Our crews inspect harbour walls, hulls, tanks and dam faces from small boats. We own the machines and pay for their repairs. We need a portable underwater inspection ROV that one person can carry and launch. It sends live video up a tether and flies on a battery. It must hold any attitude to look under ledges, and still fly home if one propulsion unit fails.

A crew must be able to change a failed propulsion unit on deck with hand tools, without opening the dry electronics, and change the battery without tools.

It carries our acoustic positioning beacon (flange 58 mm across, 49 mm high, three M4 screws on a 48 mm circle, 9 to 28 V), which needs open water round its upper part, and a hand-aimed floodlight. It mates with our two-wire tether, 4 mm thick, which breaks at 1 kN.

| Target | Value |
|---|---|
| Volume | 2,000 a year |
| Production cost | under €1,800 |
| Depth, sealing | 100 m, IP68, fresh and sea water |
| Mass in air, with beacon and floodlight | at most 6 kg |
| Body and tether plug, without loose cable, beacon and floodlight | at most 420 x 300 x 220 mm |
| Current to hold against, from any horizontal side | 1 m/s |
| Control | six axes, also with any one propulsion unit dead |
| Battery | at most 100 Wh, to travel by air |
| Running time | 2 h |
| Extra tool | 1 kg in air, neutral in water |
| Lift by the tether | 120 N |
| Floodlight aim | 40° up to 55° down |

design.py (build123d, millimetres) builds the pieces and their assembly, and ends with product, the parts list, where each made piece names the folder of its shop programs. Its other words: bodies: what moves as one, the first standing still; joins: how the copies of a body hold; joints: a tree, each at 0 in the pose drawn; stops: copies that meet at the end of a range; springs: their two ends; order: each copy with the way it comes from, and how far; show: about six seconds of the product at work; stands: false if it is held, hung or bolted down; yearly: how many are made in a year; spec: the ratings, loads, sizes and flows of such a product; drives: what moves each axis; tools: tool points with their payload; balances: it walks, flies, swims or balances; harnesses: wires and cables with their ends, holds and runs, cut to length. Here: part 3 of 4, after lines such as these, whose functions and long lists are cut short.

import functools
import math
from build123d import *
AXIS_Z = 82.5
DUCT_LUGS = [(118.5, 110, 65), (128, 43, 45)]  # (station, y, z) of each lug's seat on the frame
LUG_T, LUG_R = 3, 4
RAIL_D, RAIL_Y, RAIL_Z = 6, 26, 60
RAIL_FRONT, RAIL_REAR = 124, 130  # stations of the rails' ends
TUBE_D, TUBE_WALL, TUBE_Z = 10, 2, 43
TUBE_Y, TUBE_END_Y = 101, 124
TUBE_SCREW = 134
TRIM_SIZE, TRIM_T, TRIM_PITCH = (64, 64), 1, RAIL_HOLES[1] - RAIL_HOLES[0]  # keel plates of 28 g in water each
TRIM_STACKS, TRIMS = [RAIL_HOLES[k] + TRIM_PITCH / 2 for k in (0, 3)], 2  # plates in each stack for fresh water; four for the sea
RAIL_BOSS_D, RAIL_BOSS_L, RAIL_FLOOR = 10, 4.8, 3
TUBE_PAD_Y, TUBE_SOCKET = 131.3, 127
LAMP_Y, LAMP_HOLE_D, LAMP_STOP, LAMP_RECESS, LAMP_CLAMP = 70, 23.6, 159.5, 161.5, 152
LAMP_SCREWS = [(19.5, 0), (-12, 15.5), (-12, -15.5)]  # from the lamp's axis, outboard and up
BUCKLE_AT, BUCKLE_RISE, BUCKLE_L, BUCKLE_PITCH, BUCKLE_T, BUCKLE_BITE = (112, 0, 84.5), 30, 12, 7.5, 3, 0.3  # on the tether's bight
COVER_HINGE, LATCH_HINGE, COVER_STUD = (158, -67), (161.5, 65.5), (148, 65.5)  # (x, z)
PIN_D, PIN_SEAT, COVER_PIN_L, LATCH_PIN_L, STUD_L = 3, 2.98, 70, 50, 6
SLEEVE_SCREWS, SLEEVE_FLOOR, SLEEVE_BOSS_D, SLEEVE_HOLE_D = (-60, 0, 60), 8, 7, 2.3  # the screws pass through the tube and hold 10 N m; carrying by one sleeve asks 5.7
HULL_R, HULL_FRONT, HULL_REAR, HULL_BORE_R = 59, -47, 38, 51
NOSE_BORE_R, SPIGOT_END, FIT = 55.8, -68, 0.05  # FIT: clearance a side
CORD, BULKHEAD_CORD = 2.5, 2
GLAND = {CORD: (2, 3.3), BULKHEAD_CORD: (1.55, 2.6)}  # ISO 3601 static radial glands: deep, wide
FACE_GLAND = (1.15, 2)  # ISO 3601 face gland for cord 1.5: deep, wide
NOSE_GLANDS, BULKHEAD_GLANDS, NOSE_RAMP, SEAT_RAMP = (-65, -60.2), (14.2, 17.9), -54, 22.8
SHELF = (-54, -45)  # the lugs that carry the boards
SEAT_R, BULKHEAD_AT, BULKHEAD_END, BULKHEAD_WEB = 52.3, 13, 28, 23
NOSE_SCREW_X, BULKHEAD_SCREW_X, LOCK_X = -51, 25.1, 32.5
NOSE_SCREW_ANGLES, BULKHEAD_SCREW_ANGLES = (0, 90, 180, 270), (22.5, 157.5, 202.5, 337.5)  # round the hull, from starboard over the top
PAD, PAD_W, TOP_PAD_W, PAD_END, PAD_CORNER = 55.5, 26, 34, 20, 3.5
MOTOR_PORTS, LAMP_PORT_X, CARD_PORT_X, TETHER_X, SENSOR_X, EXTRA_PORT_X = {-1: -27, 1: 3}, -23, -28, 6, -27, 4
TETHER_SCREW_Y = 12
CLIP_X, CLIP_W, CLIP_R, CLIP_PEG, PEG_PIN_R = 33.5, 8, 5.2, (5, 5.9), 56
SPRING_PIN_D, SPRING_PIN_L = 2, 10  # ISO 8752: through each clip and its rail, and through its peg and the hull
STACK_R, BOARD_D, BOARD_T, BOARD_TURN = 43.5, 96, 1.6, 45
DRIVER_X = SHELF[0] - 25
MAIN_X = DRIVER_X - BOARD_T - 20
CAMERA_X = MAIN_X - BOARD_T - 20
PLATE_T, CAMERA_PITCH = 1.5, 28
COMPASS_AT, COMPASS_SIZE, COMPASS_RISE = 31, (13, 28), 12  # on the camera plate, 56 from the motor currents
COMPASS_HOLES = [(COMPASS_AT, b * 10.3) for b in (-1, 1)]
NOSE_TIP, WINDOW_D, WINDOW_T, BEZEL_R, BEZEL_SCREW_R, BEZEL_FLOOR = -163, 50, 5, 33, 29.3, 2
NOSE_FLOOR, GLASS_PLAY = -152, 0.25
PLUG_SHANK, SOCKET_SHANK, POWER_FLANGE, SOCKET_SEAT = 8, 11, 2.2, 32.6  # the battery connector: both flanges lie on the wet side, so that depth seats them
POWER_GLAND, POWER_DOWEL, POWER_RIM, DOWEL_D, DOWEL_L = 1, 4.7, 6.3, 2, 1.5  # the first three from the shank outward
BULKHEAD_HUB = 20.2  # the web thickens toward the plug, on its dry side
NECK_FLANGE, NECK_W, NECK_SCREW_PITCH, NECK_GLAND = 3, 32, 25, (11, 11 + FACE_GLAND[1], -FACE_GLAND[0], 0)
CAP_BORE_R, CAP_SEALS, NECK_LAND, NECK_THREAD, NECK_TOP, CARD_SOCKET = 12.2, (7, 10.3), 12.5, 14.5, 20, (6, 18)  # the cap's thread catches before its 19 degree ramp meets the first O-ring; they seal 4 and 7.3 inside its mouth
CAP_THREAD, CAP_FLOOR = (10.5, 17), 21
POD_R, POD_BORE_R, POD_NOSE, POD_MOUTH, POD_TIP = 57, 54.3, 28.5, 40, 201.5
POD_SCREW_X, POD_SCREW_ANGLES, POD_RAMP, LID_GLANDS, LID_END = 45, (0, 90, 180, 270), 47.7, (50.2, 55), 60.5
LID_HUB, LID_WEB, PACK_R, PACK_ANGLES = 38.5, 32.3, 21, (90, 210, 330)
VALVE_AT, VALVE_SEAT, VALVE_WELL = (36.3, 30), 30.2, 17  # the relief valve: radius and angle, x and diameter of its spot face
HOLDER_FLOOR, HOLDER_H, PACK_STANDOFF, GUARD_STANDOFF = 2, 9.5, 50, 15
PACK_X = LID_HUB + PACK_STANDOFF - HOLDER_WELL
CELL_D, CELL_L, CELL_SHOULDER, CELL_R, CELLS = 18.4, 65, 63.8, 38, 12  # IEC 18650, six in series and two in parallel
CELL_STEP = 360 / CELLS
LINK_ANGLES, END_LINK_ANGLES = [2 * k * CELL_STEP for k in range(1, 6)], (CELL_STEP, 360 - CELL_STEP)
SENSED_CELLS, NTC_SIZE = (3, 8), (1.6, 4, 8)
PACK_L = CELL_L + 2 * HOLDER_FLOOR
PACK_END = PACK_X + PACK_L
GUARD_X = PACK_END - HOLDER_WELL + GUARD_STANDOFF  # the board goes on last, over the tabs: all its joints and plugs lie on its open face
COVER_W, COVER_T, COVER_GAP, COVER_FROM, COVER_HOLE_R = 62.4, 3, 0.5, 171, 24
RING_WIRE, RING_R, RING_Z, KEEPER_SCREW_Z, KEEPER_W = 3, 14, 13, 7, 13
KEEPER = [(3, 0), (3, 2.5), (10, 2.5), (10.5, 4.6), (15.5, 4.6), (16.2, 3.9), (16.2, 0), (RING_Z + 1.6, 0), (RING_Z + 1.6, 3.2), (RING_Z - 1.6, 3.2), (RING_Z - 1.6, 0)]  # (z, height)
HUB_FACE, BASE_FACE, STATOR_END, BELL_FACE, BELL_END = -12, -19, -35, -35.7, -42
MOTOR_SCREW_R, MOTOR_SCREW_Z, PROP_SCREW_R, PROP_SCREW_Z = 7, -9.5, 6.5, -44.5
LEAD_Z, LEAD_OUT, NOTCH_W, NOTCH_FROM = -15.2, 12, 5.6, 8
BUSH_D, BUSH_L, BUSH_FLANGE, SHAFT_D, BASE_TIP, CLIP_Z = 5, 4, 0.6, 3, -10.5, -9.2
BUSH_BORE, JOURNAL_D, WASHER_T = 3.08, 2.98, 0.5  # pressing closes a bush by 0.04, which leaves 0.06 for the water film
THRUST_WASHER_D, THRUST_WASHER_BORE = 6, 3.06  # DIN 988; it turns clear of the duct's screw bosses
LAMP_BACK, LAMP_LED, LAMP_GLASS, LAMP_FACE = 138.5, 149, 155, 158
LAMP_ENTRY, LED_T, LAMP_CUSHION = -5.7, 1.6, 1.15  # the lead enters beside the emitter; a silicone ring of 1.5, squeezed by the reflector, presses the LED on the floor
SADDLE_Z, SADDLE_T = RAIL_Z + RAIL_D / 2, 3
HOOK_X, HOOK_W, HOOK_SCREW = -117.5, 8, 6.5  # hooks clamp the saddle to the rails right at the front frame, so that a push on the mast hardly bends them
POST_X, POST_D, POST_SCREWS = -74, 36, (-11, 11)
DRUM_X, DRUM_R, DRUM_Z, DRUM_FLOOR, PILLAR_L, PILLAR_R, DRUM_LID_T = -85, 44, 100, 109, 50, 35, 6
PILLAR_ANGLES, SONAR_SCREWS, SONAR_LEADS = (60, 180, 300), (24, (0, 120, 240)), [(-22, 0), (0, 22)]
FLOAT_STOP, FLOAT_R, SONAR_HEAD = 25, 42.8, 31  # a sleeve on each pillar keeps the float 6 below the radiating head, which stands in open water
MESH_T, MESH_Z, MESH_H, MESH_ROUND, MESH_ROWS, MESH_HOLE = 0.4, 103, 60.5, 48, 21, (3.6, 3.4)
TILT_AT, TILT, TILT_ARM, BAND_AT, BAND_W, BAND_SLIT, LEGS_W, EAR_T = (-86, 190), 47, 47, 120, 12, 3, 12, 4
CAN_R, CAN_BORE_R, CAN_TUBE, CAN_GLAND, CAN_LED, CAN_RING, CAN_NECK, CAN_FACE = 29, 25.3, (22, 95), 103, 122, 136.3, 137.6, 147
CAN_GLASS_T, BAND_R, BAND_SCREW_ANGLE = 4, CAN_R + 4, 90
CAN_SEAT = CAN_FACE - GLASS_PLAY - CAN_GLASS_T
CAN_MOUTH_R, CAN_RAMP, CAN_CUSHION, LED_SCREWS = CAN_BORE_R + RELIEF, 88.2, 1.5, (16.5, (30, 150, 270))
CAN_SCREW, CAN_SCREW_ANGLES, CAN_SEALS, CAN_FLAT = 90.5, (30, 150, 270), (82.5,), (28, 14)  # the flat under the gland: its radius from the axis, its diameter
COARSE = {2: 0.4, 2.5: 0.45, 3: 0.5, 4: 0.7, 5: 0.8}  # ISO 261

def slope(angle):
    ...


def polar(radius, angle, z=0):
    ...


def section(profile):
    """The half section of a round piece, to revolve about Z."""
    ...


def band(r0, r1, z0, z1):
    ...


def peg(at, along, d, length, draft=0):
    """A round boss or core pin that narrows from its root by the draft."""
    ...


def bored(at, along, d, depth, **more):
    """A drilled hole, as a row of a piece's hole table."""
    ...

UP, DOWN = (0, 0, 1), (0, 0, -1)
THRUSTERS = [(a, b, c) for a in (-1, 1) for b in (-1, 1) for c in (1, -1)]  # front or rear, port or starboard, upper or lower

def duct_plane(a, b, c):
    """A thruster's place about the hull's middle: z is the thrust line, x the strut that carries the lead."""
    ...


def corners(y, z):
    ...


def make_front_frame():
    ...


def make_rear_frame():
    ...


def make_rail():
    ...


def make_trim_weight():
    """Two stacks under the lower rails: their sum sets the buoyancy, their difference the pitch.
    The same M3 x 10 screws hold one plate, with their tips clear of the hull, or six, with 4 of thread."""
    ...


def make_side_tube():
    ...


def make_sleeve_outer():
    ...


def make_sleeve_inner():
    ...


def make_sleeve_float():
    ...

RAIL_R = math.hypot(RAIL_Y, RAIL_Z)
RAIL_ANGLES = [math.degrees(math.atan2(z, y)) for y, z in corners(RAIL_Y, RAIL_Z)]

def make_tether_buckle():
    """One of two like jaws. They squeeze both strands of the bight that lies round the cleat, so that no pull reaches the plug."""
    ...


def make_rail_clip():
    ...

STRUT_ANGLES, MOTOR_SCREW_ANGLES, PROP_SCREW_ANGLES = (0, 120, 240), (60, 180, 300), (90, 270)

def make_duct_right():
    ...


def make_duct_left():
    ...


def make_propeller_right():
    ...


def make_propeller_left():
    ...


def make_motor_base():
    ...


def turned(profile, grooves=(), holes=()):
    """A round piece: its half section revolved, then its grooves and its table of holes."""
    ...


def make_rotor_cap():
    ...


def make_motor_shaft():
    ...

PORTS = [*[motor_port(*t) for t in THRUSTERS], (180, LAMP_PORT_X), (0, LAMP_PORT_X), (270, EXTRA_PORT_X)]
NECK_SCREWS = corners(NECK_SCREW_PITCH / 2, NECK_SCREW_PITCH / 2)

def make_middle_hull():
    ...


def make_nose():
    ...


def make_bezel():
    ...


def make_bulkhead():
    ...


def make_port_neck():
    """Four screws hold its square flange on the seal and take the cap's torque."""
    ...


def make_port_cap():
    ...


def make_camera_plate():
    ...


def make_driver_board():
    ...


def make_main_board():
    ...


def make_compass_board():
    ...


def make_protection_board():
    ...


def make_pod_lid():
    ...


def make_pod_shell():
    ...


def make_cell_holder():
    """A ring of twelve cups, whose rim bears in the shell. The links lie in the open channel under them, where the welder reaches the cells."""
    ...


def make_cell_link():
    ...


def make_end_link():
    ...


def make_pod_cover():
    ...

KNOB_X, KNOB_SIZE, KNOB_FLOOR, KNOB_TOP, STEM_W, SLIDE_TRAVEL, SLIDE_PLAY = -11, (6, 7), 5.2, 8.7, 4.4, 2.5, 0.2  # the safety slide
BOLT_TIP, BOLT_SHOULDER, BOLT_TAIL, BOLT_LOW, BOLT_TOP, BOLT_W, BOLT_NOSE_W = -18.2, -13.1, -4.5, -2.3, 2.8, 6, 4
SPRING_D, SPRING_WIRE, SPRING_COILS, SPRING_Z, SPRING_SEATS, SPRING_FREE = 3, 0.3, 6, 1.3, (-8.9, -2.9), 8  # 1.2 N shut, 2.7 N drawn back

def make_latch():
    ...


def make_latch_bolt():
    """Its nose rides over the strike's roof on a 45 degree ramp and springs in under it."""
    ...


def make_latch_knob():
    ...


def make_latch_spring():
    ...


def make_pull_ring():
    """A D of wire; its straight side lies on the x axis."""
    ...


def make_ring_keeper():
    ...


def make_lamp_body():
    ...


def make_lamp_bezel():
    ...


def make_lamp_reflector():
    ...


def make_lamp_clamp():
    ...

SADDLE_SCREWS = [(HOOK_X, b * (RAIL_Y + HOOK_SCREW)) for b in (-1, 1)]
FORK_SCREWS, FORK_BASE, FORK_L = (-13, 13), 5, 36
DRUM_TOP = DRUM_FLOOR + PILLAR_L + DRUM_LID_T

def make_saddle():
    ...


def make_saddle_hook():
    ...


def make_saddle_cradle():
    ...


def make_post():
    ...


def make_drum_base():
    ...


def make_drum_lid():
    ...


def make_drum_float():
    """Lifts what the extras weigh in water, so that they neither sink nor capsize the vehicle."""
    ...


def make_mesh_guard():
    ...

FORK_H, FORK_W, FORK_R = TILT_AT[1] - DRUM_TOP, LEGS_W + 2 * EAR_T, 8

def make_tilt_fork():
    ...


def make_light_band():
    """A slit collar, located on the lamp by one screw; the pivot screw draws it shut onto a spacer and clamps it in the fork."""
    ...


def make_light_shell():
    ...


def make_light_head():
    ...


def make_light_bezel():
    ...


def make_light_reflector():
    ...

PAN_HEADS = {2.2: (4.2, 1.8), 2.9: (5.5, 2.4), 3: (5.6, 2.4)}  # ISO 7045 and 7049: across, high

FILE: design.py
def screw(head, d, length, key=None, tip=0.12):
    """A screw from the half section of its head; key is the hexagon socket, else it has a cross."""
    top = head[0][1]
    with BuildPart() as part:
        revolve(section([*head, (d / 2, tip * d - length), (d * max(0.5 - tip, 0.1), -length), (0, -length)]), Axis.Z)
        with BuildSketch(Plane.XY.offset(top)):
            if key:
                RegularPolygon(key / 2, 6, major_radius=False)
            else:
                Rectangle(d * 0.95, d * 0.22)
                Rectangle(d * 0.22, d * 0.95)
        extrude(amount=-0.4 * d, mode=Mode.SUBTRACT)
    return part.part


def pan_screw(d, length, tip=0.12):
    across, high = PAN_HEADS[d]
    return screw([(0, high), (0.3 * across, high), (across / 2, 0.45 * high, high), (across / 2, 0), (d / 2, 0)], d, length, tip=tip)


def tapping_screw(d, length):
    return pan_screw(d, length, 0.8)


def cap_screw(d, length):  # ISO 4762
    r = {2.5: 2.25, 4: 3.5, 5: 4.25}[d]
    return screw([(0, d), (r - 0.1 * d, d), (r, 0.9 * d), (r, 0), (d / 2, 0)], d, length, {2.5: 2, 4: 3, 5: 4}[d])


def button_screw(d, length):  # ISO 7380
    return screw([(0, 0.55 * d), (0.39 * d, 0.55 * d), (0.95 * d, 0.08 * d, d), (0.95 * d, 0), (d / 2, 0)], d, length, {2.5: 1.5, 4: 2.5}[d])


def sunk_screw(d, length):  # ISO 10642
    return screw([(0, 0), (1.12 * d, 0), (d / 2, -0.62 * d)], d, length, {3: 2, 4: 2.5}[d])


def o_ring(bore, cord):
    with BuildPart() as ring:
        Torus((bore + cord) / 2, cord / 2)
    return ring.part


def disc(d, high, bore=0):
    return turned([(bore / 2, 0), (d / 2, 0), (d / 2, high), (bore / 2, high)])


def with_hexagon(profile, flats, z0, z1, sides=6):
    """A round part that has spanner flats from z0 to z1."""
    with BuildPart() as part:
        revolve(section(profile), Axis.Z)
        with BuildSketch(Plane.XY.offset(z0)):
            Circle(flats)
            RegularPolygon(flats / 2, sides, major_radius=False, mode=Mode.SUBTRACT)
        extrude(amount=z1 - z0, mode=Mode.SUBTRACT)
    return part.part


def standoff(d, length):
    flats, stud = {3: 5.5, 4: 7}[d], 2 * d
    return with_hexagon([(0, -stud), (d / 2 - 0.3, -stud), (d / 2, 0.3 - stud), (d / 2, 0), (0.56 * flats, 0), (0.56 * flats, length), (d / 2, length), (d / 2, length - stud), (0, length - stud)], flats, 0, length)


def make_lock_nut():  # ISO 7040 M5
    return with_hexagon([(2.5, 0), (4.1, 0), (4.55, 0.5), (4.55, 4.2), (4.1, 4.7), (3.75, 4.7), (3.2, 6.2), (2.5, 6.2)], 8, 0, 4.7)


def nut(d, flats, high):
    corner = 0.57 * flats
    return with_hexagon([(d / 2, 0), (corner - 0.4, 0), (corner, 0.3), (corner, high - 0.3), (corner - 0.4, high), (d / 2, high)], flats, 0, high)


def make_spring_pin():  # ISO 8752, as it sits in its hole
    r = SPRING_PIN_D / 2
    with BuildPart() as part:
        revolve(section([(r - 0.4, 0), (r - 0.2, 0), (r, -0.45), (r, 0.45 - SPRING_PIN_L), (r - 0.2, -SPRING_PIN_L), (r - 0.4, -SPRING_PIN_L)]), Axis.Z)
        with Locations((0, -r)):
            Box(0.24, SPRING_PIN_D, 2 * SPRING_PIN_L, mode=Mode.SUBTRACT)
    return part.part


def pin(length):  # drawn without the knurl at its seat
    return turned([(0, 0), (1.2, 0), (PIN_D / 2, 0.3), (PIN_D / 2, length - 0.3), (1.2, length), (0, length)])


def make_cell():  # drawn without its insulating sleeve
    r = CELL_D / 2
    return turned([(0, 0), (r - 0.4, 0), (r, 0.5), (r, CELL_SHOULDER - 0.5), (r - 0.4, CELL_SHOULDER), (3.3, CELL_SHOULDER), (3.3, CELL_L), (0, CELL_L)])


def make_stator():
    """Nine wound teeth on a yoke, and the potted root of the lead."""
    with BuildPart() as stator:
        revolve(band(4.02, 5.6, STATOR_END, BASE_FACE), Axis.Z)
        with BuildSketch(Plane.XY.offset(STATOR_END + 0.4)):
            with PolarLocations(7.1, 9):
                Rectangle(3.6, 3.5)
        extrude(amount=15.2)
        with BuildSketch(Plane.XY.offset(STATOR_END + 2)):
            Circle(10)
            Circle(8.8, mode=Mode.SUBTRACT)
            with PolarLocations(9.5, 9, 20):
                Rectangle(2.4, 1.4, mode=Mode.SUBTRACT)
        extrude(amount=12)
        revolve(band(4.02, 9.5, BASE_FACE - 0.8, BASE_FACE), Axis.Z)
        with BuildSketch(Plane.XY.offset(BASE_FACE)):
            with Locations(((NOTCH_FROM + LEAD_OUT) / 2, 0)):
                Rectangle(LEAD_OUT - NOTCH_FROM, NOTCH_W - 0.1)
        extrude(amount=6.6)
    return stator.part


def make_magnet_ring():
    """A coated steel ring with twelve magnets."""
    with BuildPart() as ring:
        revolve(section([(10.4, -39), (13, -39), (13, BASE_FACE - 0.5), (12, BASE_FACE - 0.5), (12, BELL_FACE), (10.4, BELL_FACE)]), Axis.Z)
        for k in range(12):
            revolve(Rot(0, 0, 30 * k + 3) * band(10.5, 12.2, STATOR_END + 1.5, BASE_FACE - 1.5), Axis.Z, 24)
    return ring.part


def make_bush():
    return turned([(BUSH_BORE / 2, -BUSH_L), (BUSH_D / 2 - 0.2, -BUSH_L), (BUSH_D / 2 + 0.02, 0.4 - BUSH_L), (BUSH_D / 2 + 0.02, 0), (3.5, 0), (3.5, BUSH_FLANGE), (BUSH_BORE / 2, BUSH_FLANGE)])


def make_shaft_clip():
    with BuildPart() as clip:
        with BuildSketch():
            Circle(3)
            Circle(1.15, mode=Mode.SUBTRACT)
            Polygon((0, 0.9), (0, -0.9), (3.2, -1.15), (3.2, 1.15), align=None, mode=Mode.SUBTRACT)
        extrude(amount=0.6)
    return clip.part


SOCKET_IN, PLUG_TOP, TETHER_TOP, TETHER_FLANGE = -7, 20, 47, 3


def make_socket():
    return with_hexagon([(0, SOCKET_IN), (4.5, SOCKET_IN), (5, SOCKET_IN + 0.5), (5, 0), (9.5, 0), (9.5, 1), (8.8, 1), (8.8, 2.5), (6, 2.5), (6, 8), (3.5, 8), (3.5, 3), (0, 3)], 16, 1, 2.5)


def make_plug():
    return with_hexagon([(0, 3.5), (3.45, 3.5), (3.45, 8), (6, 8), (6, 3), (7.8, 3), (7.8, 9.5), (7, 10.3), (5.3, 10.3), (5.3, PLUG_TOP - 0.4), (4.9, PLUG_TOP),
                         (4.2, PLUG_TOP), (4, PLUG_TOP - 1.5), (2.8, PLUG_TOP - 1.5), (2.5, PLUG_TOP), (0, PLUG_TOP)], 15, 3, 7, 8)


def make_depth_sensor():
    return with_hexagon([(0, SOCKET_IN), (4.5, SOCKET_IN), (5, SOCKET_IN + 0.5), (5, 0), (8.8, 0), (8.8, 4), (7.5, 5), (2, 5), (2, 3), (0, 3)], 16, 0, 5)


def make_tether_socket():
    with BuildPart() as socket:
        revolve(section([(0, SOCKET_IN), (5.95, SOCKET_IN), (5.95, -3.5), (4.85, -3.5), (4.85, -1.5), (5.95, -1.5), (5.95, 0), (9, 0), (9, TETHER_FLANGE), (7, TETHER_FLANGE), (7, 14), (4.5, 14), (4.5, 5), (0, 5)]), Axis.Z)
        with BuildSketch() as flange:
            Polygon((0, -TETHER_SCREW_Y - 7), (12, 0), (0, TETHER_SCREW_Y + 7), (-12, 0), align=None)
            fillet(flange.vertices().filter_by(lambda v: abs(v.Y) < 1), 9)
            fillet(flange.vertices().filter_by(lambda v: abs(v.X) < 1), 3.5)
            with Locations((0, TETHER_SCREW_Y), (0, -TETHER_SCREW_Y)):
                Circle(1.4, mode=Mode.SUBTRACT)
        extrude(amount=TETHER_FLANGE)
    return socket.part


def make_tether_plug():
    with BuildPart() as plug:
        add(with_hexagon([(0, 6), (4.45, 6), (4.45, 14), (7, 14), (7, 6.5), (8.7, 6.5), (8.7, 19), (6, 20.5), (6, 25), (8.4, 26), (8.4, TETHER_TOP - 6), (4, TETHER_TOP - 5), (4, TETHER_TOP), (0, TETHER_TOP)], 16.6, 10, 20.5, 8))
        with BuildSketch(Plane.XY.offset(TETHER_TOP)):  # the cable clamp
            RectangleRounded(14, 5, 1)
        extrude(amount=-4.5)
        for x in (-5, 5):  # its two screws
            add([peg((x, -4.5, TETHER_TOP - 2), (0, 1, 0), 1.6, 7), peg((x, 2.4, TETHER_TOP - 2), (0, 1, 0), 3, 1.4)])
        with Locations((0, 0, 35)), PolarLocations(8.6, 36, 5):  # the knurl
            Box(0.8, 0.8, 20, rotation=(0, 0, 45), mode=Mode.SUBTRACT)
    return plug.part


def make_card_socket():
    with BuildPart() as socket:
        revolve(band(0, 7.45, *CARD_SOCKET), Axis.Z)
        with Locations((0, 0, CARD_SOCKET[1])):
            Box(11.4, 1.2, 16, mode=Mode.SUBTRACT)
    return socket.part


POWER_PLUG_IN, POWER_SOCKET_IN, POWER_SEALS, POWER_FLAT = BULKHEAD_HUB - 4, 59, (33, 36.5), 4.5
SOCKET_THREAD_END, SOCKET_TAIL_R, AIR_WELL = 43, 10.2, 55
SIGNAL_POLES = (5.5, 0)


def face_gland(shank, z, way):
    """The O-ring's groove in a flange whose face lies at z."""
    deep, wide = FACE_GLAND
    return shank + POWER_GLAND, shank + POWER_GLAND + wide, z, z + way * deep


def power_key(flat, start, end):
    with BuildPart() as key:
        with BuildSketch(Plane.XY.offset(start)):
            with Locations((0, flat)):
                Rectangle(7, 1.2, align=(Align.CENTER, Align.MIN))
        extrude(amount=end - start)
    return key.part


def make_power_plug():
    """A dowel under the flange clocks it to the bulkhead; a nut inside draws it home."""
    r, rim, face = PLUG_SHANK, PLUG_SHANK + POWER_RIM, BULKHEAD_END + POWER_FLANGE
    profile = [(0, POWER_PLUG_IN), (r, POWER_PLUG_IN), (r, BULKHEAD_END), (rim, BULKHEAD_END), (rim, face), (8, face), (8, 38.5), (7.5, 39), (5.5, 39), (5.5, 33), (0, 33)]
    with BuildPart() as plug:
        add(turned(profile, [face_gland(r, BULKHEAD_END, 1), *[(6.85, 8, x - 1, x + 1) for x in POWER_SEALS]]))
        add([power_key(POWER_FLAT, 33, 38.5), peg((0, r + POWER_DOWEL, BULKHEAD_END), DOWN, DOWEL_D, DOWEL_L)])
    return plug.part


def make_power_socket():
    """Clocked to the lid likewise. Its flat has 4 degrees of play each way, so that the pod's own key sets the angle.
    The well round its insert runs on for 1.8 ml and takes the air that the plug shuts in: it pushes back with 11 N, or 15 N with 0.5 ml of water in it."""
    r, rim, face = SOCKET_SHANK, SOCKET_SHANK + POWER_RIM, SOCKET_SEAT - POWER_FLANGE
    profile = [(0, POWER_SOCKET_IN), (SOCKET_TAIL_R, POWER_SOCKET_IN), (SOCKET_TAIL_R, SOCKET_THREAD_END), (r, SOCKET_THREAD_END), (r, SOCKET_SEAT), (rim, SOCKET_SEAT), (rim, face),
               (8.6, face), (8.05, face + 1.3), (8.05, AIR_WELL), (5.4, AIR_WELL), (5.4, 33.5), (4.9, 33), (0, 33)]
    with BuildPart() as socket:
        add(turned(profile, [face_gland(r, SOCKET_SEAT, -1)]))
        add(power_key(POWER_FLAT - 0.25, 33, 39.2), mode=Mode.SUBTRACT)
        add(peg((0, -r - POWER_DOWEL, SOCKET_SEAT), UP, DOWEL_D, DOWEL_L))
    return socket.part


def make_relief_valve():
    return turned([(0, -10), (4.5, -10), (5, -9.5), (5, 0), (8.3, 0), (8.3, 1.7), (3.4, 1.7), (3.4, 0.8), (3, 0.8), (3, 1.3), (0, 1.3)], [(5.5, 5.5 + FACE_GLAND[1], 0, FACE_GLAND[0])])


def make_thermistor():
    with BuildPart() as bead:
        Box(*NTC_SIZE, align=(Align.MAX, Align.CENTER, Align.MIN))
    return bead.part


LOCK_STROKE = 3


def make_lock_body():
    return turned([(1.55, -5.8), (3, -5.8), (3, 0), (4.5, 0), (4.5, 11), (1.55, 11)])


def make_lock_pin():
    return turned([(0, -8.6), (1.1, -8.6), (1.5, -8.2), (1.5, 11), (4.5, 11), (6.5, 13), (6.5, 14.5), (6, 15), (2.5, 15), (2.5, 13.5), (0, 13.5)])

def make_camera():
    with BuildPart() as camera:
        with BuildSketch():
            RectangleRounded(34, 34, 2)
        extrude(amount=11)
        revolve(section([(0, 11), (9, 11), (9, 20), (7, 20), (7, 27), (10, 28), (10, 32), (6.5, 32), (6, 31), (0, 32.6, -12)]), Axis.Z)
        with BuildSketch():
            with GridLocations(CAMERA_PITCH, CAMERA_PITCH, 2, 2):
                Circle(1.25)
        extrude(amount=6, mode=Mode.SUBTRACT)
    return camera.part


def led(d, face, screws=()):
    return turned([(0, 0), (d / 2, 0), (d / 2, LED_T), (face / 2, LED_T), (face / 2, 2.2), (0, 2.2)], holes=[bored(at, UP, 2.8, 2) for at in screws])


def make_light_led():
    with BuildPart() as module:
        add(led(41.6, 16, LED_SCREW_PLACES))
        for angle, size in ((90, (4, 4, 2)), (330, (4, 5, 1.5)), (210, (1.2, 2, 0.8))):  # the driver's choke and chip, and its thermistor
            with Locations((0, 0, LED_T)), PolarLocations(LED_SCREWS[0], 1, angle):
                Box(*size, align=(Align.CENTER, Align.CENTER, Align.MIN))
    return module.part


SONAR_FLANGE, GLAND_TOP = 4, 8


def make_transducer():
    """The stem holds the electronics, the head above its neck the ceramic ring."""
    profile = [(0, 0), (29, 0), (29, SONAR_FLANGE), (12, SONAR_FLANGE), (12, SONAR_HEAD - 5), (9, SONAR_HEAD - 3), (9, SONAR_HEAD - 1), (12, SONAR_HEAD), (12, 47), (10, 49, -2), (0, 49)]
    return turned(profile, holes=[bored(polar(SONAR_SCREWS[0], angle, SONAR_FLANGE), DOWN, 4.5, 5) for angle in SONAR_SCREWS[1]])


def make_gland():
    return with_hexagon([(2.1, -5), (4, -5), (4, 0), (6.1, 0), (6.1, 5), (3.5, GLAND_TOP, -4), (2.1, GLAND_TOP)], 11, 0, GLAND_TOP)


# ======== Places
MIDDLE = Pos(0, 0, AXIS_Z)
HULL = MIDDLE * Plane.YZ.location
FORE = MIDDLE * Rot(0, 0, 180) * Plane.YZ.location  # z is the station toward the nose
FLIP = Rot(0, 180, 0)
SUNK = 0.1  # countersunk heads lie so far under the face


def place(at, z_dir, x_dir=None):
    return MIDDLE * Plane(at, x_dir=x_dir, z_dir=z_dir).location


def outward(radius, angle, z):
    return Plane(polar(radius, angle, z), x_dir=UP, z_dir=polar(1, angle)).location


def port(angle, x):
    return HULL * outward(PAD, angle, x)


def gland_middles(starts, cord=CORD):
    return [Pos(0, 0, z + GLAND[cord][1] / 2) for z in starts]


def piston_ring(radius, cord=CORD):
    """An O-ring as it sits, stretched on its groove's root."""
    return o_ring(2 * (radius - GLAND[cord][0]), cord)


DUCTS = [MIDDLE * duct_plane(*t).location for t in THRUSTERS]
HANDS = [a * b * c for a, b, c in THRUSTERS]
SIDES = corners(1, 1)
LAMPS = [MIDDLE * Plane((0, b * LAMP_Y, 0), x_dir=(0, b, 0), z_dir=(-1, 0, 0)).location for b in (-1, 1)]
TUBES = [place((0, b * TUBE_Y, c * TUBE_Z), (0, b, 0), (-b * c, 0, 0)) for b, c in SIDES]
CARD_PORT, TETHER_PORT, SENSOR_PORT = port(90, CARD_PORT_X), port(90, TETHER_X), port(270, SENSOR_X)
LOCKS = [HULL * outward(HULL_R, angle, LOCK_X) for angle in (180, 0)]
DRIVER, MAIN, COMPASS = (FORE * Pos(0, 0, -x) * Rot(0, 0, BOARD_TURN) for x in (DRIVER_X, MAIN_X, CAMERA_X - PLATE_T - COMPASS_RISE))
LATCH = MIDDLE * Pos(LATCH_HINGE[0], 0, LATCH_HINGE[1])
VALVE = HULL * Pos(polar(*VALVE_AT, VALVE_SEAT)) * FLIP
LED_SCREW_PLACES = [polar(LED_SCREWS[0], angle) for angle in LED_SCREWS[1]]
GUARD = HULL * Pos(0, 0, GUARD_X)
PACK = HULL * Pos(0, 0, PACK_END) * FLIP  # z runs forward from the board's end
BUCKLE = place(BUCKLE_AT, (1, 0, -slope(BUCKLE_RISE)), (0, 1, 0))
JAWS = [BUCKLE * Rot(angle, 0, 0) for angle in (-90, 90)]
CLIPS = [HULL * Rot(0, 0, angle) * Pos(RAIL_R, 0, CLIP_X) * Rot(90 - 90 * b * c, 0, 0) for angle, (b, c) in zip(RAIL_ANGLES, SIDES)]
DRUM = MIDDLE * Pos(DRUM_X, 0, 0)
CAN = MIDDLE * Pos(TILT_AT[0], 0, TILT_AT[1]) * Rot(0, TILT - 90, 0) * Pos(TILT_ARM, 0, -BAND_AT)
CAN_ENTRY = CAN * outward(CAN_FLAT[0], 0, CAN_GLAND)
LAMP_ENTRIES = [at * Pos(LAMP_ENTRY, 0, LAMP_BACK) * FLIP for at in LAMPS]
CELL_ENDS = (HOLDER_FLOOR, PACK_L - HOLDER_FLOOR)
CELL_PLACES = [PACK * Pos(polar(CELL_R, (k + 0.5) * CELL_STEP, CELL_ENDS[k // 2 % 2])) * Rot(0, 180 * (k // 2 % 2), 0) for k in range(CELLS)]
LINK_SEATS = (Pos(0, 0, CELL_ENDS[1]), Pos(0, 0, CELL_ENDS[0]) * Rot(180, 0, 0))
LINK_PLACES = [PACK * Rot(0, 0, angle) * LINK_SEATS[k % 2] for k, angle in enumerate(LINK_ANGLES)]
NTC_PLACES = [PACK * Rot(0, 0, (k + 0.5) * CELL_STEP) * Pos(CELL_R - CELL_D / 2, 0, PACK_L / 2) for k in SENSED_CELLS]
SUNK_NOSE_ANGLES = [angle for angle in NOSE_SCREW_ANGLES if angle != 90]  # the cradle's screw is the fourth
RING_X = POD_TIP + RING_WIRE / 2 + 0.1

if __name__ == "__main__":
    rail, rail_clip, side_tube, sleeve_outer, sleeve_inner = make_rail(), make_rail_clip(), make_side_tube(), make_sleeve_outer(), make_sleeve_inner()
    duct_right, duct_left, propeller_right, propeller_left = make_duct_right(), make_duct_left(), make_propeller_right(), make_propeller_left()
    motor_base, stator, magnet_ring, rotor_cap, motor_shaft = make_motor_base(), make_stator(), make_magnet_ring(), make_rotor_cap(), make_motor_shaft()
    bush, shaft_clip, socket, plug, lock_body, lock_pin = make_bush(), make_shaft_clip(), make_socket(), make_plug(), make_lock_body(), make_lock_pin()
    lamp_body, lamp_bezel, lamp_reflector, lamp_clamp = make_lamp_body(), make_lamp_bezel(), make_lamp_reflector(), make_lamp_clamp()
    cell, cell_holder, cell_link, end_link, stud = make_cell(), make_cell_holder(), make_cell_link(), make_end_link(), pin(STUD_L)
    lamp_led, lamp_glass, lamp_seal = led(17, 7), disc(20, 3), o_ring(20, 1.5)
    sleeve_float, spring_pin, buckle_jaw, gland, cell_washer = make_sleeve_float(), make_spring_pin(), make_tether_buckle(), make_gland(), disc(18, CELL_L - CELL_SHOULDER, 10)
    nose_seal, pod_seal, power_seal, port_seal = piston_ring(NOSE_BORE_R), piston_ring(POD_BORE_R), o_ring(13.7, 1.5), o_ring(22, 1.5)
    spacer_15, spacer_20, spacer_25, spacer_50, pillar = standoff(3, GUARD_STANDOFF), standoff(3, 20), standoff(3, 25), standoff(3, PACK_STANDOFF), standoff(4, PILLAR_L)
    duct_screw, lamp_screw, sleeve_screw, motor_screw, small_screw = tapping_screw(2.9, 13), tapping_screw(2.9, 9.5), tapping_screw(2.2, 16), cap_screw(2.5, 8), cap_screw(2.5, 6)
    rail_screw, tube_screw, stack_screw = pan_screw(3, 10), pan_screw(3, 12), pan_screw(3, 6)
    shell_screw, nose_screw, bulkhead_screw, drum_screw, post_screw = sunk_screw(3, 6), sunk_screw(3, 8), sunk_screw(3, 10), sunk_screw(4, 12), sunk_screw(4, 20)
    bezel_screw, foot_screw, spacer_12, small_nut, cradle_washer = button_screw(2.5, 8), button_screw(4, 12), standoff(3, COMPASS_RISE), nut(3, 5.5, 2.4), disc(7, WASHER_T, 3.2)
    thrust_washer = disc(THRUST_WASHER_D, WASHER_T, THRUST_WASHER_BORE)
    bulkhead_seal, lamp_cushion, trim_weight, saddle_hook, thermistor = piston_ring(SEAT_R, BULKHEAD_CORD), o_ring(13, 1.5), make_trim_weight(), make_saddle_hook(), make_thermistor()
    assembly = Compound(children=[
        HULL * make_middle_hull(),  # Middle hull-1
        HULL * make_nose(),  # Nose-1
        FORE * make_front_frame(),  # Front frame-1
        HULL * make_rear_frame(),  # Rear frame-1
        *[HULL * Pos(y, z) * rail for y, z in corners(RAIL_Y, RAIL_Z)],  # Rail
        *[at * rail_clip for at in CLIPS],  # Rail clip
        *[HULL * Pos(polar(PEG_PIN_R, angle, HULL_REAR - SUNK)) * spring_pin for angle in RAIL_ANGLES],  # Spring pin
        *[place((CLIP_X, b * (RAIL_Y + SPRING_PIN_L / 2), c * RAIL_Z), (0, b, 0)) * spring_pin for b, c in SIDES],  # Spring pin
        *[place((a * (end + RAIL_FLOOR), y, z), (a, 0, 0)) * rail_screw for a, end in ((-1, RAIL_FRONT), (1, RAIL_REAR)) for y, z in corners(RAIL_Y, RAIL_Z)],  # Rail screw
        *[MIDDLE * Pos(x, 0, -SADDLE_Z - (k + 1) * TRIM_T) * trim_weight for x in TRIM_STACKS for k in range(TRIMS)],  # Trim weight
        *[place((x + along, y, -SADDLE_Z - TRIMS * TRIM_T), DOWN) * rail_screw for x in TRIM_STACKS for along, y in corners(TRIM_PITCH / 2, RAIL_Y)],  # Trim screw
        *[at * side_tube for at in TUBES],  # Side tube
        *[place((a * TUBE_SCREW, b * TUBE_PAD_Y, c * TUBE_Z), (0, b, 0)) * tube_screw for a, b, c in THRUSTERS],  # Tube screw
        *[at * sleeve_outer for at in TUBES],  # Sleeve outer
        *[at * FLIP * sleeve_inner for at in TUBES],  # Sleeve inner
        *[half * sleeve_float for at in TUBES for half in (at, at * FLIP)],  # Sleeve float
        *[at * FLIP * Pos(x, 0, SLEEVE_FLOOR) * sleeve_screw for at in TUBES for x in SLEEVE_SCREWS],  # Sleeve screw
        *[at * duct_right for at, hand in zip(DUCTS, HANDS) if hand > 0],  # Duct right
        *[at * duct_left for at, hand in zip(DUCTS, HANDS) if hand < 0],  # Duct left
        *[at * propeller_right for at, hand in zip(DUCTS, HANDS) if hand > 0],  # Propeller right
        *[at * propeller_left for at, hand in zip(DUCTS, HANDS) if hand < 0],  # Propeller left
        *[at * motor_base for at in DUCTS],  # Motor base
        *[at * stator for at in DUCTS],  # Stator
        *[at * magnet_ring for at in DUCTS],  # Magnet ring
        *[at * rotor_cap for at in DUCTS],  # Rotor cap
        *[at * motor_shaft for at in DUCTS],  # Motor shaft
        *[at * seat * bush for at in DUCTS for seat in (Pos(0, 0, BASE_TIP), Pos(0, 0, STATOR_END) * FLIP)],  # Bush
        *[at * Pos(0, 0, CLIP_Z + 0.03 - WASHER_T) * thrust_washer for at in DUCTS],  # Thrust washer
        *[at * Pos(0, 0, CLIP_Z + 0.03) * shaft_clip for at in DUCTS],  # Shaft clip
        *[at * Pos(polar(MOTOR_SCREW_R, angle, MOTOR_SCREW_Z)) * motor_screw for at in DUCTS for angle in MOTOR_SCREW_ANGLES],  # Motor screw
        *[at * Pos(polar(PROP_SCREW_R, angle, PROP_SCREW_Z)) * FLIP * motor_screw for at in DUCTS for angle in PROP_SCREW_ANGLES],  # Propeller screw
        *[place((a * (s - LUG_T), b * y, c * z), (-a, 0, 0)) * duct_screw for a, b, c in THRUSTERS for s, y, z in DUCT_LUGS],  # Duct screw
        *[at * lamp_body for at in LAMPS],  # Lamp body
        *[at * gland for at in (*LAMP_ENTRIES, CAN_ENTRY)],  # Gland
        *[at * Pos(0, 0, LAMP_LED) * lamp_led for at in LAMPS],  # Lamp LED
        *[at * Pos(0, 0, LAMP_LED + LED_T + LAMP_CUSHION / 2) * lamp_cushion for at in LAMPS],  # Lamp cushion
        *[at * lamp_reflector for at in LAMPS],  # Lamp reflector
        *[at * Pos(0, 0, LAMP_GLASS) * lamp_glass for at in LAMPS],  # Lamp glass
        *[at * Pos(0, 0, LAMP_GLASS + 2) * lamp_seal for at in LAMPS],  # Lamp seal
        *[at * lamp_bezel for at in LAMPS],  # Lamp bezel
        *[at * Pos(0, 0, LAMP_CLAMP - PLATE_T) * lamp_clamp for at in LAMPS],  # Lamp clamp
        *[at * Pos(y, z, LAMP_CLAMP - PLATE_T) * FLIP * lamp_screw for at in LAMPS for y, z in LAMP_SCREWS],  # Lamp screw
        *[port(angle, x) * socket for angle, x in PORTS],  # Socket
        *[port(angle, x) * plug for angle, x in PORTS],  # Plug
        SENSOR_PORT * make_depth_sensor(),  # Depth sensor-1
        TETHER_PORT * make_tether_socket(),  # Tether socket-1
        TETHER_PORT * Pos(0, 0, -2.5) * o_ring(9.5, 1.5),  # Socket seal-1
        TETHER_PORT * make_tether_plug(),  # Tether plug-1
        *[at * buckle_jaw for at in JAWS],  # Tether buckle
        JAWS[0] * Pos(0, 0, BUCKLE_T) * motor_screw,  # Buckle screw-1
        JAWS[1] * Pos(0, 0, BUCKLE_T) * nut(2.5, 5, 2),  # Buckle nut-1
        *[TETHER_PORT * Pos(0, b * TETHER_SCREW_Y, TETHER_FLANGE) * small_screw for b in (-1, 1)],  # Socket screw
        CARD_PORT * make_port_neck(),  # Port neck-1
        *[CARD_PORT * Pos(x, y, NECK_FLANGE) * small_screw for x, y in NECK_SCREWS],  # Neck screw
        CARD_PORT * Pos(0, 0, NECK_GLAND[2] / 2) * port_seal,  # Neck seal-1
        CARD_PORT * make_card_socket(),  # Card socket-1
        *[CARD_PORT * Pos(0, 0, z) * port_seal for z in CAP_SEALS],  # Cap seal
        CARD_PORT * Pos(0, 0, NECK_FLANGE) * make_port_cap(),  # Port cap-1
        *[HULL * at * nose_seal for at in gland_middles(NOSE_GLANDS)],  # Nose seal
        *[HULL * outward(HULL_R - SUNK, angle, NOSE_SCREW_X) * nose_screw for angle in SUNK_NOSE_ANGLES],  # Nose screw
        HULL * Pos(0, 0, NOSE_TIP + GLASS_PLAY) * disc(WINDOW_D, WINDOW_T),  # Window-1
        HULL * Pos(0, 0, NOSE_TIP + 0.75) * o_ring(WINDOW_D - 0.3, 1.5),  # Window seal-1
        FORE * Pos(0, 0, -NOSE_TIP) * make_bezel(),  # Bezel-1
        *[FORE * Pos(polar(BEZEL_SCREW_R, angle, BEZEL_FLOOR - NOSE_TIP)) * bezel_screw for angle in NOSE_SCREW_ANGLES],  # Bezel screw
        *[FORE * Pos(polar(STACK_R, angle, -SHELF[0])) * spacer_25 for angle in NOSE_SCREW_ANGLES],  # Long standoff
        *[FORE * Pos(polar(STACK_R, angle, BOARD_T - x)) * spacer_20 for x in (DRIVER_X, MAIN_X) for angle in NOSE_SCREW_ANGLES],  # Standoff
        DRIVER * make_driver_board(),  # Driver board-1
        MAIN * make_main_board(),  # Main board-1
        FORE * Pos(0, 0, -CAMERA_X) * make_camera_plate(),  # Camera plate-1
        FORE * Pos(0, 0, PLATE_T - CAMERA_X) * make_camera(),  # Camera-1
        *[HULL * Pos(y, z, CAMERA_X) * small_screw for y, z in corners(CAMERA_PITCH / 2, CAMERA_PITCH / 2)],  # Camera screw
        *[COMPASS * Pos(x, y, -COMPASS_RISE) * spacer_12 for x, y in COMPASS_HOLES],  # Compass standoff
        *[COMPASS * Pos(x, y, -COMPASS_RISE - PLATE_T) * FLIP * small_nut for x, y in COMPASS_HOLES],  # Compass nut
        COMPASS * make_compass_board(),  # Compass board-1
        *[COMPASS * Pos(x, y, BOARD_T) * stack_screw for x, y in COMPASS_HOLES],  # Compass screw
        *[FORE * Pos(polar(STACK_R, angle, PLATE_T - CAMERA_X)) * stack_screw for angle in NOSE_SCREW_ANGLES],  # Stack screw
        HULL * make_bulkhead(),  # Bulkhead-1
        *[HULL * at * bulkhead_seal for at in gland_middles(BULKHEAD_GLANDS, BULKHEAD_CORD)],  # Bulkhead seal
        *[HULL * outward(HULL_R - SUNK, angle, BULKHEAD_SCREW_X) * bulkhead_screw for angle in BULKHEAD_SCREW_ANGLES],  # Bulkhead screw
        HULL * make_power_plug(),  # Power plug-1
        HULL * Pos(0, 0, BULKHEAD_END + FACE_GLAND[0] / 2) * o_ring(2 * (PLUG_SHANK + POWER_GLAND), 1.5),  # Plug seal-1
        HULL * Pos(0, 0, BULKHEAD_HUB) * FLIP * nut(2 * PLUG_SHANK, 19, 2.5),  # Plug nut-1
        *[HULL * Pos(0, 0, x) * power_seal for x in POWER_SEALS],  # Power seal
        *[at * lock_body for at in LOCKS],  # Lock body
        *[at * lock_pin for at in LOCKS],  # Lock pin
        HULL * make_pod_lid(),  # Pod lid-1
        HULL * make_pod_shell(),  # Pod shell-1
        HULL * make_power_socket(),  # Power socket-1
        HULL * Pos(0, 0, SOCKET_SEAT - FACE_GLAND[0] / 2) * o_ring(2 * (SOCKET_SHANK + POWER_GLAND), 1.5),  # Lid seal-1
        HULL * Pos(0, 0, LID_HUB) * nut(2 * SOCKET_SHANK, 25, 3),  # Socket nut-1
        VALVE * make_relief_valve(),  # Relief valve-1
        VALVE * Pos(0, 0, FACE_GLAND[0] / 2) * o_ring(11, 1.5),  # Valve seal-1
        HULL * Pos(polar(*VALVE_AT, LID_WEB)) * nut(10, 14, 3),  # Valve nut-1
        *[HULL * at * pod_seal for at in gland_middles(LID_GLANDS)],  # Pod seal
        *[HULL * outward(POD_R - SUNK, angle, POD_SCREW_X) * shell_screw for angle in POD_SCREW_ANGLES],  # Pod screw
        *[HULL * Pos(polar(PACK_R, angle, x)) * spacer_50 for x in (LID_HUB, PACK_X + HOLDER_H) for angle in PACK_ANGLES],  # Pack standoff
        *[GUARD * Pos(polar(PACK_R, angle, -GUARD_STANDOFF)) * spacer_15 for angle in PACK_ANGLES],  # Holder standoff
        *[GUARD * Pos(polar(PACK_R, angle, BOARD_T)) * stack_screw for angle in PACK_ANGLES],  # Stack screw
        GUARD * make_protection_board(),  # Protection board-1
        *[at * cell_holder for at in (HULL * Pos(0, 0, PACK_X), PACK)],  # Cell holder
        *[at * cell for at in CELL_PLACES],  # Cell
        *[at * Pos(0, 0, CELL_SHOULDER) * cell_washer for at in CELL_PLACES],  # Cell washer
        *[at * thermistor for at in NTC_PLACES],  # Thermistor
        *[at * cell_link for at in LINK_PLACES],  # Cell link
        *[PACK * Rot(0, 0, angle) * LINK_SEATS[1] * end_link for angle in END_LINK_ANGLES],  # End link
        HULL * Pos(0, RING_Z, RING_X) * make_pull_ring(),  # Pull ring-1
        HULL * Pos(0, 0, POD_TIP) * make_ring_keeper(),  # Ring keeper-1
        HULL * Pos(0, KEEPER_SCREW_Z, POD_TIP + KEEPER[1][1]) * stack_screw,  # Stack screw
        HULL * make_pod_cover(),  # Pod cover-1
        LATCH * make_latch(),  # Latch-1
        LATCH * make_latch_bolt(),  # Latch bolt-1
        LATCH * make_latch_knob(),  # Latch knob-1
        LATCH * Pos(KNOB_X, 0, BOLT_LOW) * FLIP * tapping_screw(2.2, 9.5),  # Latch screw-1
        LATCH * Pos(SPRING_SEATS[0], 0, SPRING_Z) * Rot(0, 90, 0) * make_latch_spring(),  # Latch spring-1
        place((COVER_HINGE[0], -COVER_PIN_L / 2, COVER_HINGE[1]), (0, 1, 0)) * pin(COVER_PIN_L),  # Cover pin-1
        place((LATCH_HINGE[0], -LATCH_PIN_L / 2, LATCH_HINGE[1]), (0, 1, 0)) * pin(LATCH_PIN_L),  # Latch pin-1
        *[place((COVER_STUD[0], b * COVER_W / 2, COVER_STUD[1]), (0, -b, 0)) * stud for b in (-1, 1)],  # Cover stud
        MIDDLE * Pos(0, 0, SADDLE_Z) * make_saddle(),  # Saddle-1
        *[place((HOOK_X, b * RAIL_Y, RAIL_Z), UP, (b, 0, 0)) * saddle_hook for b in (-1, 1)],  # Saddle hook
        *[MIDDLE * Pos(x, y, SADDLE_Z + SADDLE_T) * rail_screw for x, y in SADDLE_SCREWS],  # Saddle screw
        MIDDLE * make_saddle_cradle(),  # Saddle cradle-1
        MIDDLE * Pos(NOSE_SCREW_X, 0, SADDLE_Z + SADDLE_T) * cradle_washer,  # Cradle washer-1
        MIDDLE * Pos(NOSE_SCREW_X, 0, SADDLE_Z + SADDLE_T + WASHER_T) * pan_screw(3, 16),  # Cradle screw-1
        MIDDLE * Pos(POST_X, 0, SADDLE_Z + SADDLE_T) * make_post(),  # Post-1
        *[place((POST_X, y, SADDLE_Z), DOWN) * foot_screw for y in POST_SCREWS],  # Foot screw
        DRUM * Pos(0, 0, DRUM_Z) * make_drum_base(),  # Drum base-1
        *[MIDDLE * Pos(POST_X, y, DRUM_FLOOR - SUNK) * post_screw for y in POST_SCREWS],  # Post screw
        DRUM * Pos(0, 0, DRUM_FLOOR) * make_transducer(),  # Transducer-1
        *[DRUM * Pos(polar(SONAR_SCREWS[0], angle, DRUM_FLOOR + SONAR_FLANGE)) * foot_screw for angle in SONAR_SCREWS[1]],  # Flange screw
        *[DRUM * Pos(polar(PILLAR_R, angle, DRUM_FLOOR)) * pillar for angle in PILLAR_ANGLES],  # Pillar
        DRUM * Pos(0, 0, DRUM_FLOOR) * make_drum_float(),  # Drum float-1
        *[DRUM * Pos(polar(PILLAR_R, angle, DRUM_FLOOR + PILLAR_L - FLOAT_STOP)) * disc(10, FLOAT_STOP, 8.2) for angle in PILLAR_ANGLES],  # Pillar sleeve
        DRUM * Pos(0, 0, MESH_Z) * Rot(0, 0, 90) * make_mesh_guard(),  # Mesh guard-1
        DRUM * Pos(0, 0, DRUM_TOP - DRUM_LID_T) * make_drum_lid(),  # Drum lid-1
        *[DRUM * Pos(polar(PILLAR_R, angle, DRUM_TOP - SUNK)) * drum_screw for angle in PILLAR_ANGLES],  # Drum screw
        *[place((TILT_AT[0] + x, 0, DRUM_TOP - DRUM_LID_T + SUNK), DOWN) * drum_screw for x in FORK_SCREWS],  # Drum screw
        place((TILT_AT[0], 0, DRUM_TOP), (0, -1, 0), (1, 0, 0)) * make_tilt_fork(),  # Tilt fork-1
        place((TILT_AT[0], -FORK_W / 2, TILT_AT[1]), (0, -1, 0)) * cap_screw(5, 30),  # Pivot screw-1
        place((TILT_AT[0], FORK_W / 2, TILT_AT[1]), (0, 1, 0)) * make_lock_nut(),  # Pivot nut-1
        place((TILT_AT[0], -BAND_SLIT / 2, TILT_AT[1]), (0, 1, 0)) * disc(10, BAND_SLIT, 5.2),  # Pivot spacer-1
        CAN * make_light_band(),  # Light band-1
        CAN * make_light_shell(),  # Light shell-1
        CAN * make_light_head(),  # Light head-1
        CAN * make_light_bezel(),  # Light bezel-1
        CAN * make_light_reflector(),  # Light reflector-1
        CAN * Pos(0, 0, CAN_LED) * make_light_led(),  # Light LED-1
        *[CAN * Pos(0, 0, CAN_LED + LED_T) * Pos(at) * small_screw for at in LED_SCREW_PLACES],  # LED screw
        CAN * Pos(0, 0, CAN_LED + LED_T + CAN_CUSHION / 2) * o_ring(21, 2),  # Light cushion-1
        CAN * Pos(0, 0, CAN_SEAT) * disc(46, CAN_GLASS_T),  # Light glass-1
        CAN * Pos(0, 0, CAN_FACE - 1) * o_ring(46, 1.5),  # Glass seal-1
        CAN * Pos(0, 0, CAN_RING) * o_ring(2 * CAN_R, 3),  # Bezel seal-1
        CAN * gland_middles(CAN_SEALS)[0] * piston_ring(CAN_BORE_R),  # Light seal-1
        *[CAN * outward(CAN_R - SUNK, angle, CAN_SCREW) * shell_screw for angle in CAN_SCREW_ANGLES],  # Light screw
        CAN * outward(BAND_R - SUNK, BAND_SCREW_ANGLE, BAND_AT) * nose_screw,  # Band screw-1
    ])


# ======== Product
def copies(name, first, last=None):
    """Name-1 to Name-first, or Name-first to Name-last."""
    return [f"{name}-{k}" for k in (range(first, last + 1) if last else range(1, first + 1))]


def nth(name, each, k):
    """The copies that belong to the k-th of several like units."""
    return copies(name, each * k + 1, each * (k + 1))


def handed(name, k):
    return f"{name} {'right' if HANDS[k] > 0 else 'left'}-{HANDS[:k + 1].count(HANDS[k])}"


def point(at, *local):
    return [round(v, 3) for v in (at * Pos(*local)).position]


def way(at, *local):
    return [round(v, 6) for v in (at * Pos(*(local or UP))).position - at.position]


def thread(male, d, pitch, start, end):
    axial = lambda p: [0, 0, p] if isinstance(p, (int, float)) else list(p)
    return {"male": male, "d": d, "pitch": pitch, "from": axial(start), "to": axial(end)}


def made(material, finish, *names, **more):
    return {name: {"folder": name.lower().replace(" ", "_"), "material": material, "finish": finish, **more} for name in names}


def bought(what, material, finish, grams, *threads):
    return {"bought": what, "material": material, "finish": finish, "grams": grams, **({"threads": list(threads)} if threads else {})}


def fastener(what):
    """Screws that go into metal are set with medium thread locker, which also keeps the steel from the aluminium."""
    return {"bought": what, "material": "stainless steel 316", "finish": "stainless steel"}


def seal(size, colour="#6fa84a"):
    return {"bought": f"ORING {size}", "material": "rubber FKM", "finish": f"{colour} rubber"}


def panel_nut(d, flats, high, grams):
    return bought(f"thin panel nut M{d}x1, hexagon {flats}, {high} thick, brass", "brass", "nickel", grams, thread(False, d, 1, 0, high))


def spacer(d, length, grams, material="aluminium"):
    return bought(f"male-female hexagon standoff M{d} x {length} + {2 * d}, {material}", material, material, grams, thread(True, d, COARSE[d], 0, -2 * d), thread(False, d, COARSE[d], length, length - 2 * d))


ALU, BLACK, YELLOW, DARK = "aluminium 6061-T6", "#1b1b1d anodised", "#f2d60c plastic", "black plastic"
MOTOR = "flooded brushless outrunner motor kit 2012, 9N12P, 350 KV, 25.2 V 100 W, potted, with lead"
LOCK = "spring index plunger M6 x 0.75, pin 3, stroke 3, with rest position"
PIECES = {
    **made("PC-ABS", YELLOW, "Front frame", "Rear frame", "Sleeve outer", "Sleeve inner"),
    **made("PA6-GF30", DARK, "Duct right", "Duct left", "Propeller right", "Propeller left", "Rail clip", "Tether buckle", "Pod cover", "Latch"),
    **made("acetal (POM)", DARK, "Latch bolt", "Latch knob"),
    **made("stainless steel 304", "stainless steel", "Latch spring"),
    **made("PC-ABS V0", DARK, "Cell holder"),
    **made(ALU, BLACK, "Middle hull", "Nose", "Rail", "Motor base", "Rotor cap", "Bezel", "Bulkhead", "Pod lid", "Pod shell", "Light band"),
    **made("aluminium 6063-T6", BLACK, "Side tube", "Ring keeper", "Tilt fork", "Saddle hook", "Saddle cradle"),
    **made("aluminium 5052-H32", BLACK, "Camera plate", "Lamp clamp", "Saddle"),
    **made(ALU, "aluminium", "Lamp reflector", "Light reflector"),
    **made("stainless steel 316", "stainless steel", "Motor shaft", "Pull ring", "Mesh guard"),
    **made("stainless steel 316", "black paint", "Trim weight"),
    **made("ASA", DARK, "Post", "Drum base", "Drum lid", "Light shell"),  # nearly weightless in water, and passes sound
    **made("foam", "black foam", "Sleeve float", "Drum float"),  # rigid closed-cell PVC buoyancy foam, 130 kg/m3, which crushes at 3 MPa
    **made("steel DC01", "steel", "Cell link", "End link"),  # battery strip, which comes nickel-clad from the mill
    **made("FR4", "black", "Driver board", "Main board", "Protection board", "Compass board"),
    **made(ALU, BLACK, "Port neck", threads=[thread(True, 24, 1, NECK_THREAD, NECK_TOP)]),
    **made(ALU, BLACK, "Port cap", threads=[thread(False, 24, 1, *CAP_THREAD)]),
    **made(ALU, BLACK, "Lamp body", threads=[thread(True, 26, 0.75, LAMP_CLAMP, LAMP_FACE)]),
    **made(ALU, BLACK, "Lamp bezel", threads=[thread(False, 26, 0.75, LAMP_CLAMP, LAMP_FACE - 1.3)]),
    **made(ALU, BLACK, "Light head", threads=[thread(True, 56, 1, CAN_NECK + 2, CAN_FACE)]),
    **made("ASA", DARK, "Light bezel", threads=[thread(False, 56, 1, CAN_NECK, CAN_FACE - 2)]),
    "Stator": bought(MOTOR, "steel", "copper", 26),
    "Magnet ring": bought(MOTOR, "steel", "black paint", 21),
    "Bush": bought("water-lubricated flanged bush 3 x 5 x 4, flange 7, fibre-filled PPS bearing grade", "PPS-GF40", "grey plastic", 0.1),
    "Thrust washer": bought("shim ring 3 x 6 x 0.5, A4 stainless, DIN 988", "stainless steel 316", "stainless steel", 0.08),  # turns with the clip, and spreads the thrust over the bush's flange
    "Shaft clip": fastener("DIN6799 2.3"),
    "Lamp LED": bought("COB LED lamp 12 V 15 W, 2000 lm, on a 17 mm aluminium board with 10k thermistor and thermal pad", "aluminium", "white plastic", 1.2),
    "Light LED": bought("COB LED lamp module, 18 to 26 V 30 W, with driver and NTC thermistor foldback (dims from 50 C, off at 60 C), on a 42 mm aluminium board with thermal pad and crimped leads", "aluminium", "white plastic", 7),
    "Lamp glass": bought("toughened glass disc 20 x 3", "glass", "clear", 2.4),
    "Light glass": bought("toughened glass disc 46 x 4", "glass", "clear", 17),
    "Window": bought("toughened optical glass disc 50 x 5", "glass", "clear", 25),

    "Socket": bought("subsea bulkhead socket M10 x 1 with O-ring, keyed, 4 poles 10 A, with crimped leads", "aluminium", BLACK, 5, thread(True, 10, 1, 0, SOCKET_IN), thread(True, 12, 1, 2.5, 8)),
    "Plug": bought("subsea cable plug with union nut M12 x 1, keyed, 4 poles 10 A", "aluminium", BLACK, 5, thread(False, 12, 1, 3, 8)),
    "Depth sensor": bought("depth and temperature sensor MS5837, 30 bar, 3.3 V I2C, M10 x 1 with O-ring and crimped leads", "aluminium", BLACK, 5, thread(True, 10, 1, 0, SOCKET_IN)),
    "Tether socket": bought("subsea flange socket 12 with O-ring, keyed, 2 poles, with crimped leads", "aluminium", BLACK, 9, thread(True, 14, 1, 5, 14)),
    "Tether plug": bought("subsea tether plug with union nut M14 x 1, keyed, 2 poles", "aluminium", BLACK, 17, thread(False, 14, 1, 6.5, 14)),
    "Card socket": bought("microSD panel socket, round 15, 3.3 V, with lead", "PBT", DARK, 3),
    "Power plug": bought("subsea flange power plug M16 x 1 with dowel, keyed, 2 poles 40 A and 2 signal poles, with leads", "aluminium", BLACK, 15, thread(True, 16, 1, BULKHEAD_HUB + 1, POWER_PLUG_IN)),
    "Power socket": bought("subsea flange power socket M22 x 1 with dowel, keyed, 2 poles 40 A and 2 signal poles, with a 1.8 ml air well and leads", "aluminium", BLACK, 24, thread(True, 22, 1, LID_HUB - 1, SOCKET_THREAD_END)),
    "Relief valve": bought("flush subsea pressure relief valve M10 x 1, opens outward at 0.7 bar, shut against 30 bar", "aluminium", BLACK, 3, thread(True, 10, 1, -1, -10)),
    "Plug nut": panel_nut(16, 19, 2.5, 2.4), "Socket nut": panel_nut(22, 25, 3, 4.1), "Valve nut": panel_nut(10, 14, 3, 2.3),
    "Thermistor": bought("NTC thermistor 10k, flat epoxy head, with leads", "epoxy", DARK, 0.2),
    **{name: {**seal(size, "white"), "material": "silicone"} for name, size in (("Lamp cushion", "13x1.5"), ("Light cushion", "21x2"))},
    "Lock body": bought(LOCK, "aluminium", BLACK, 2.5, thread(True, 6, 0.75, 0, -5.8)),
    "Lock pin": bought(LOCK, "stainless steel 316", "black paint", 2.5),
    "Camera": bought("camera module 4K, 1/2.3 inch, f/1.8, with encoder, 5 V 2.5 W", "aluminium", DARK, 38, *[thread(False, 2.5, 0.45, (x, y, 0), (x, y, 6)) for x, y in corners(CAMERA_PITCH / 2, CAMERA_PITCH / 2)]),
    "Transducer": bought("potted acoustic positioning beacon, 9 to 28 V 2 W, with a through lead", "TPU", DARK, 50),
    "Gland": bought("subsea cable gland M8 x 1 with O-ring, for cable 4", "aluminium", BLACK, 2, thread(True, 8, 1, 0, -5)),
    "Cell": bought("lithium-ion cell INR18650, 3.6 V 2.25 Ah 10 A, steel can", "steel DC01", "nickel", 45),
    "Cell washer": bought("insulating washer 18 x 10 x 1.2", "PA6", "white plastic", 0.25),
    "Standoff": spacer(3, 20, 4.5, "brass"), "Long standoff": spacer(3, 25, 1.8), "Compass standoff": spacer(3, COMPASS_RISE, 0.8),
    "Holder standoff": spacer(3, GUARD_STANDOFF, 1.1), "Pack standoff": spacer(3, PACK_STANDOFF, 3.5), "Pillar": spacer(4, PILLAR_L, 5.7),
    "Pillar sleeve": bought("spacer sleeve 10 x 8.2 x 25", "PA6", DARK, 0.7),
    "Pivot spacer": bought("round spacer 10 x 5.2 x 3", "aluminium", BLACK, 0.5),
    "Spring pin": bought("slotted spring pin ISO 8752 2 x 10, heavy duty", "stainless spring steel 301", "stainless steel", 0.15),
    **{name: bought(f"knurled pin for plastics 3 x {length}, knurl 3.15", "stainless steel 316", "stainless steel", round(0.056 * length, 1))
       for name, length in (("Cover pin", COVER_PIN_L), ("Latch pin", LATCH_PIN_L), ("Cover stud", STUD_L))},
    "Nose seal": seal("105x2.5"), "Bulkhead seal": seal("99x2"), "Pod seal": seal("102x2.5"), "Power seal": seal("13.5x1.5"), "Light seal": seal("45x2.5"),  # stretched 1.5 to 3.6% in their grooves
    "Plug seal": seal("18x1.5"), "Lid seal": seal("24x1.5"), "Valve seal": seal("11x1.5"),
    "Socket seal": seal("9.5x1.5"), "Window seal": seal("49.5x1.5", "black"), "Lamp seal": seal("20x1.5", "black"), "Glass seal": seal("46x1.5", "black"), "Neck seal": seal("22x1.5"), "Cap seal": seal("22x1.5"), "Bezel seal": seal("58x3", "#e2572b"),
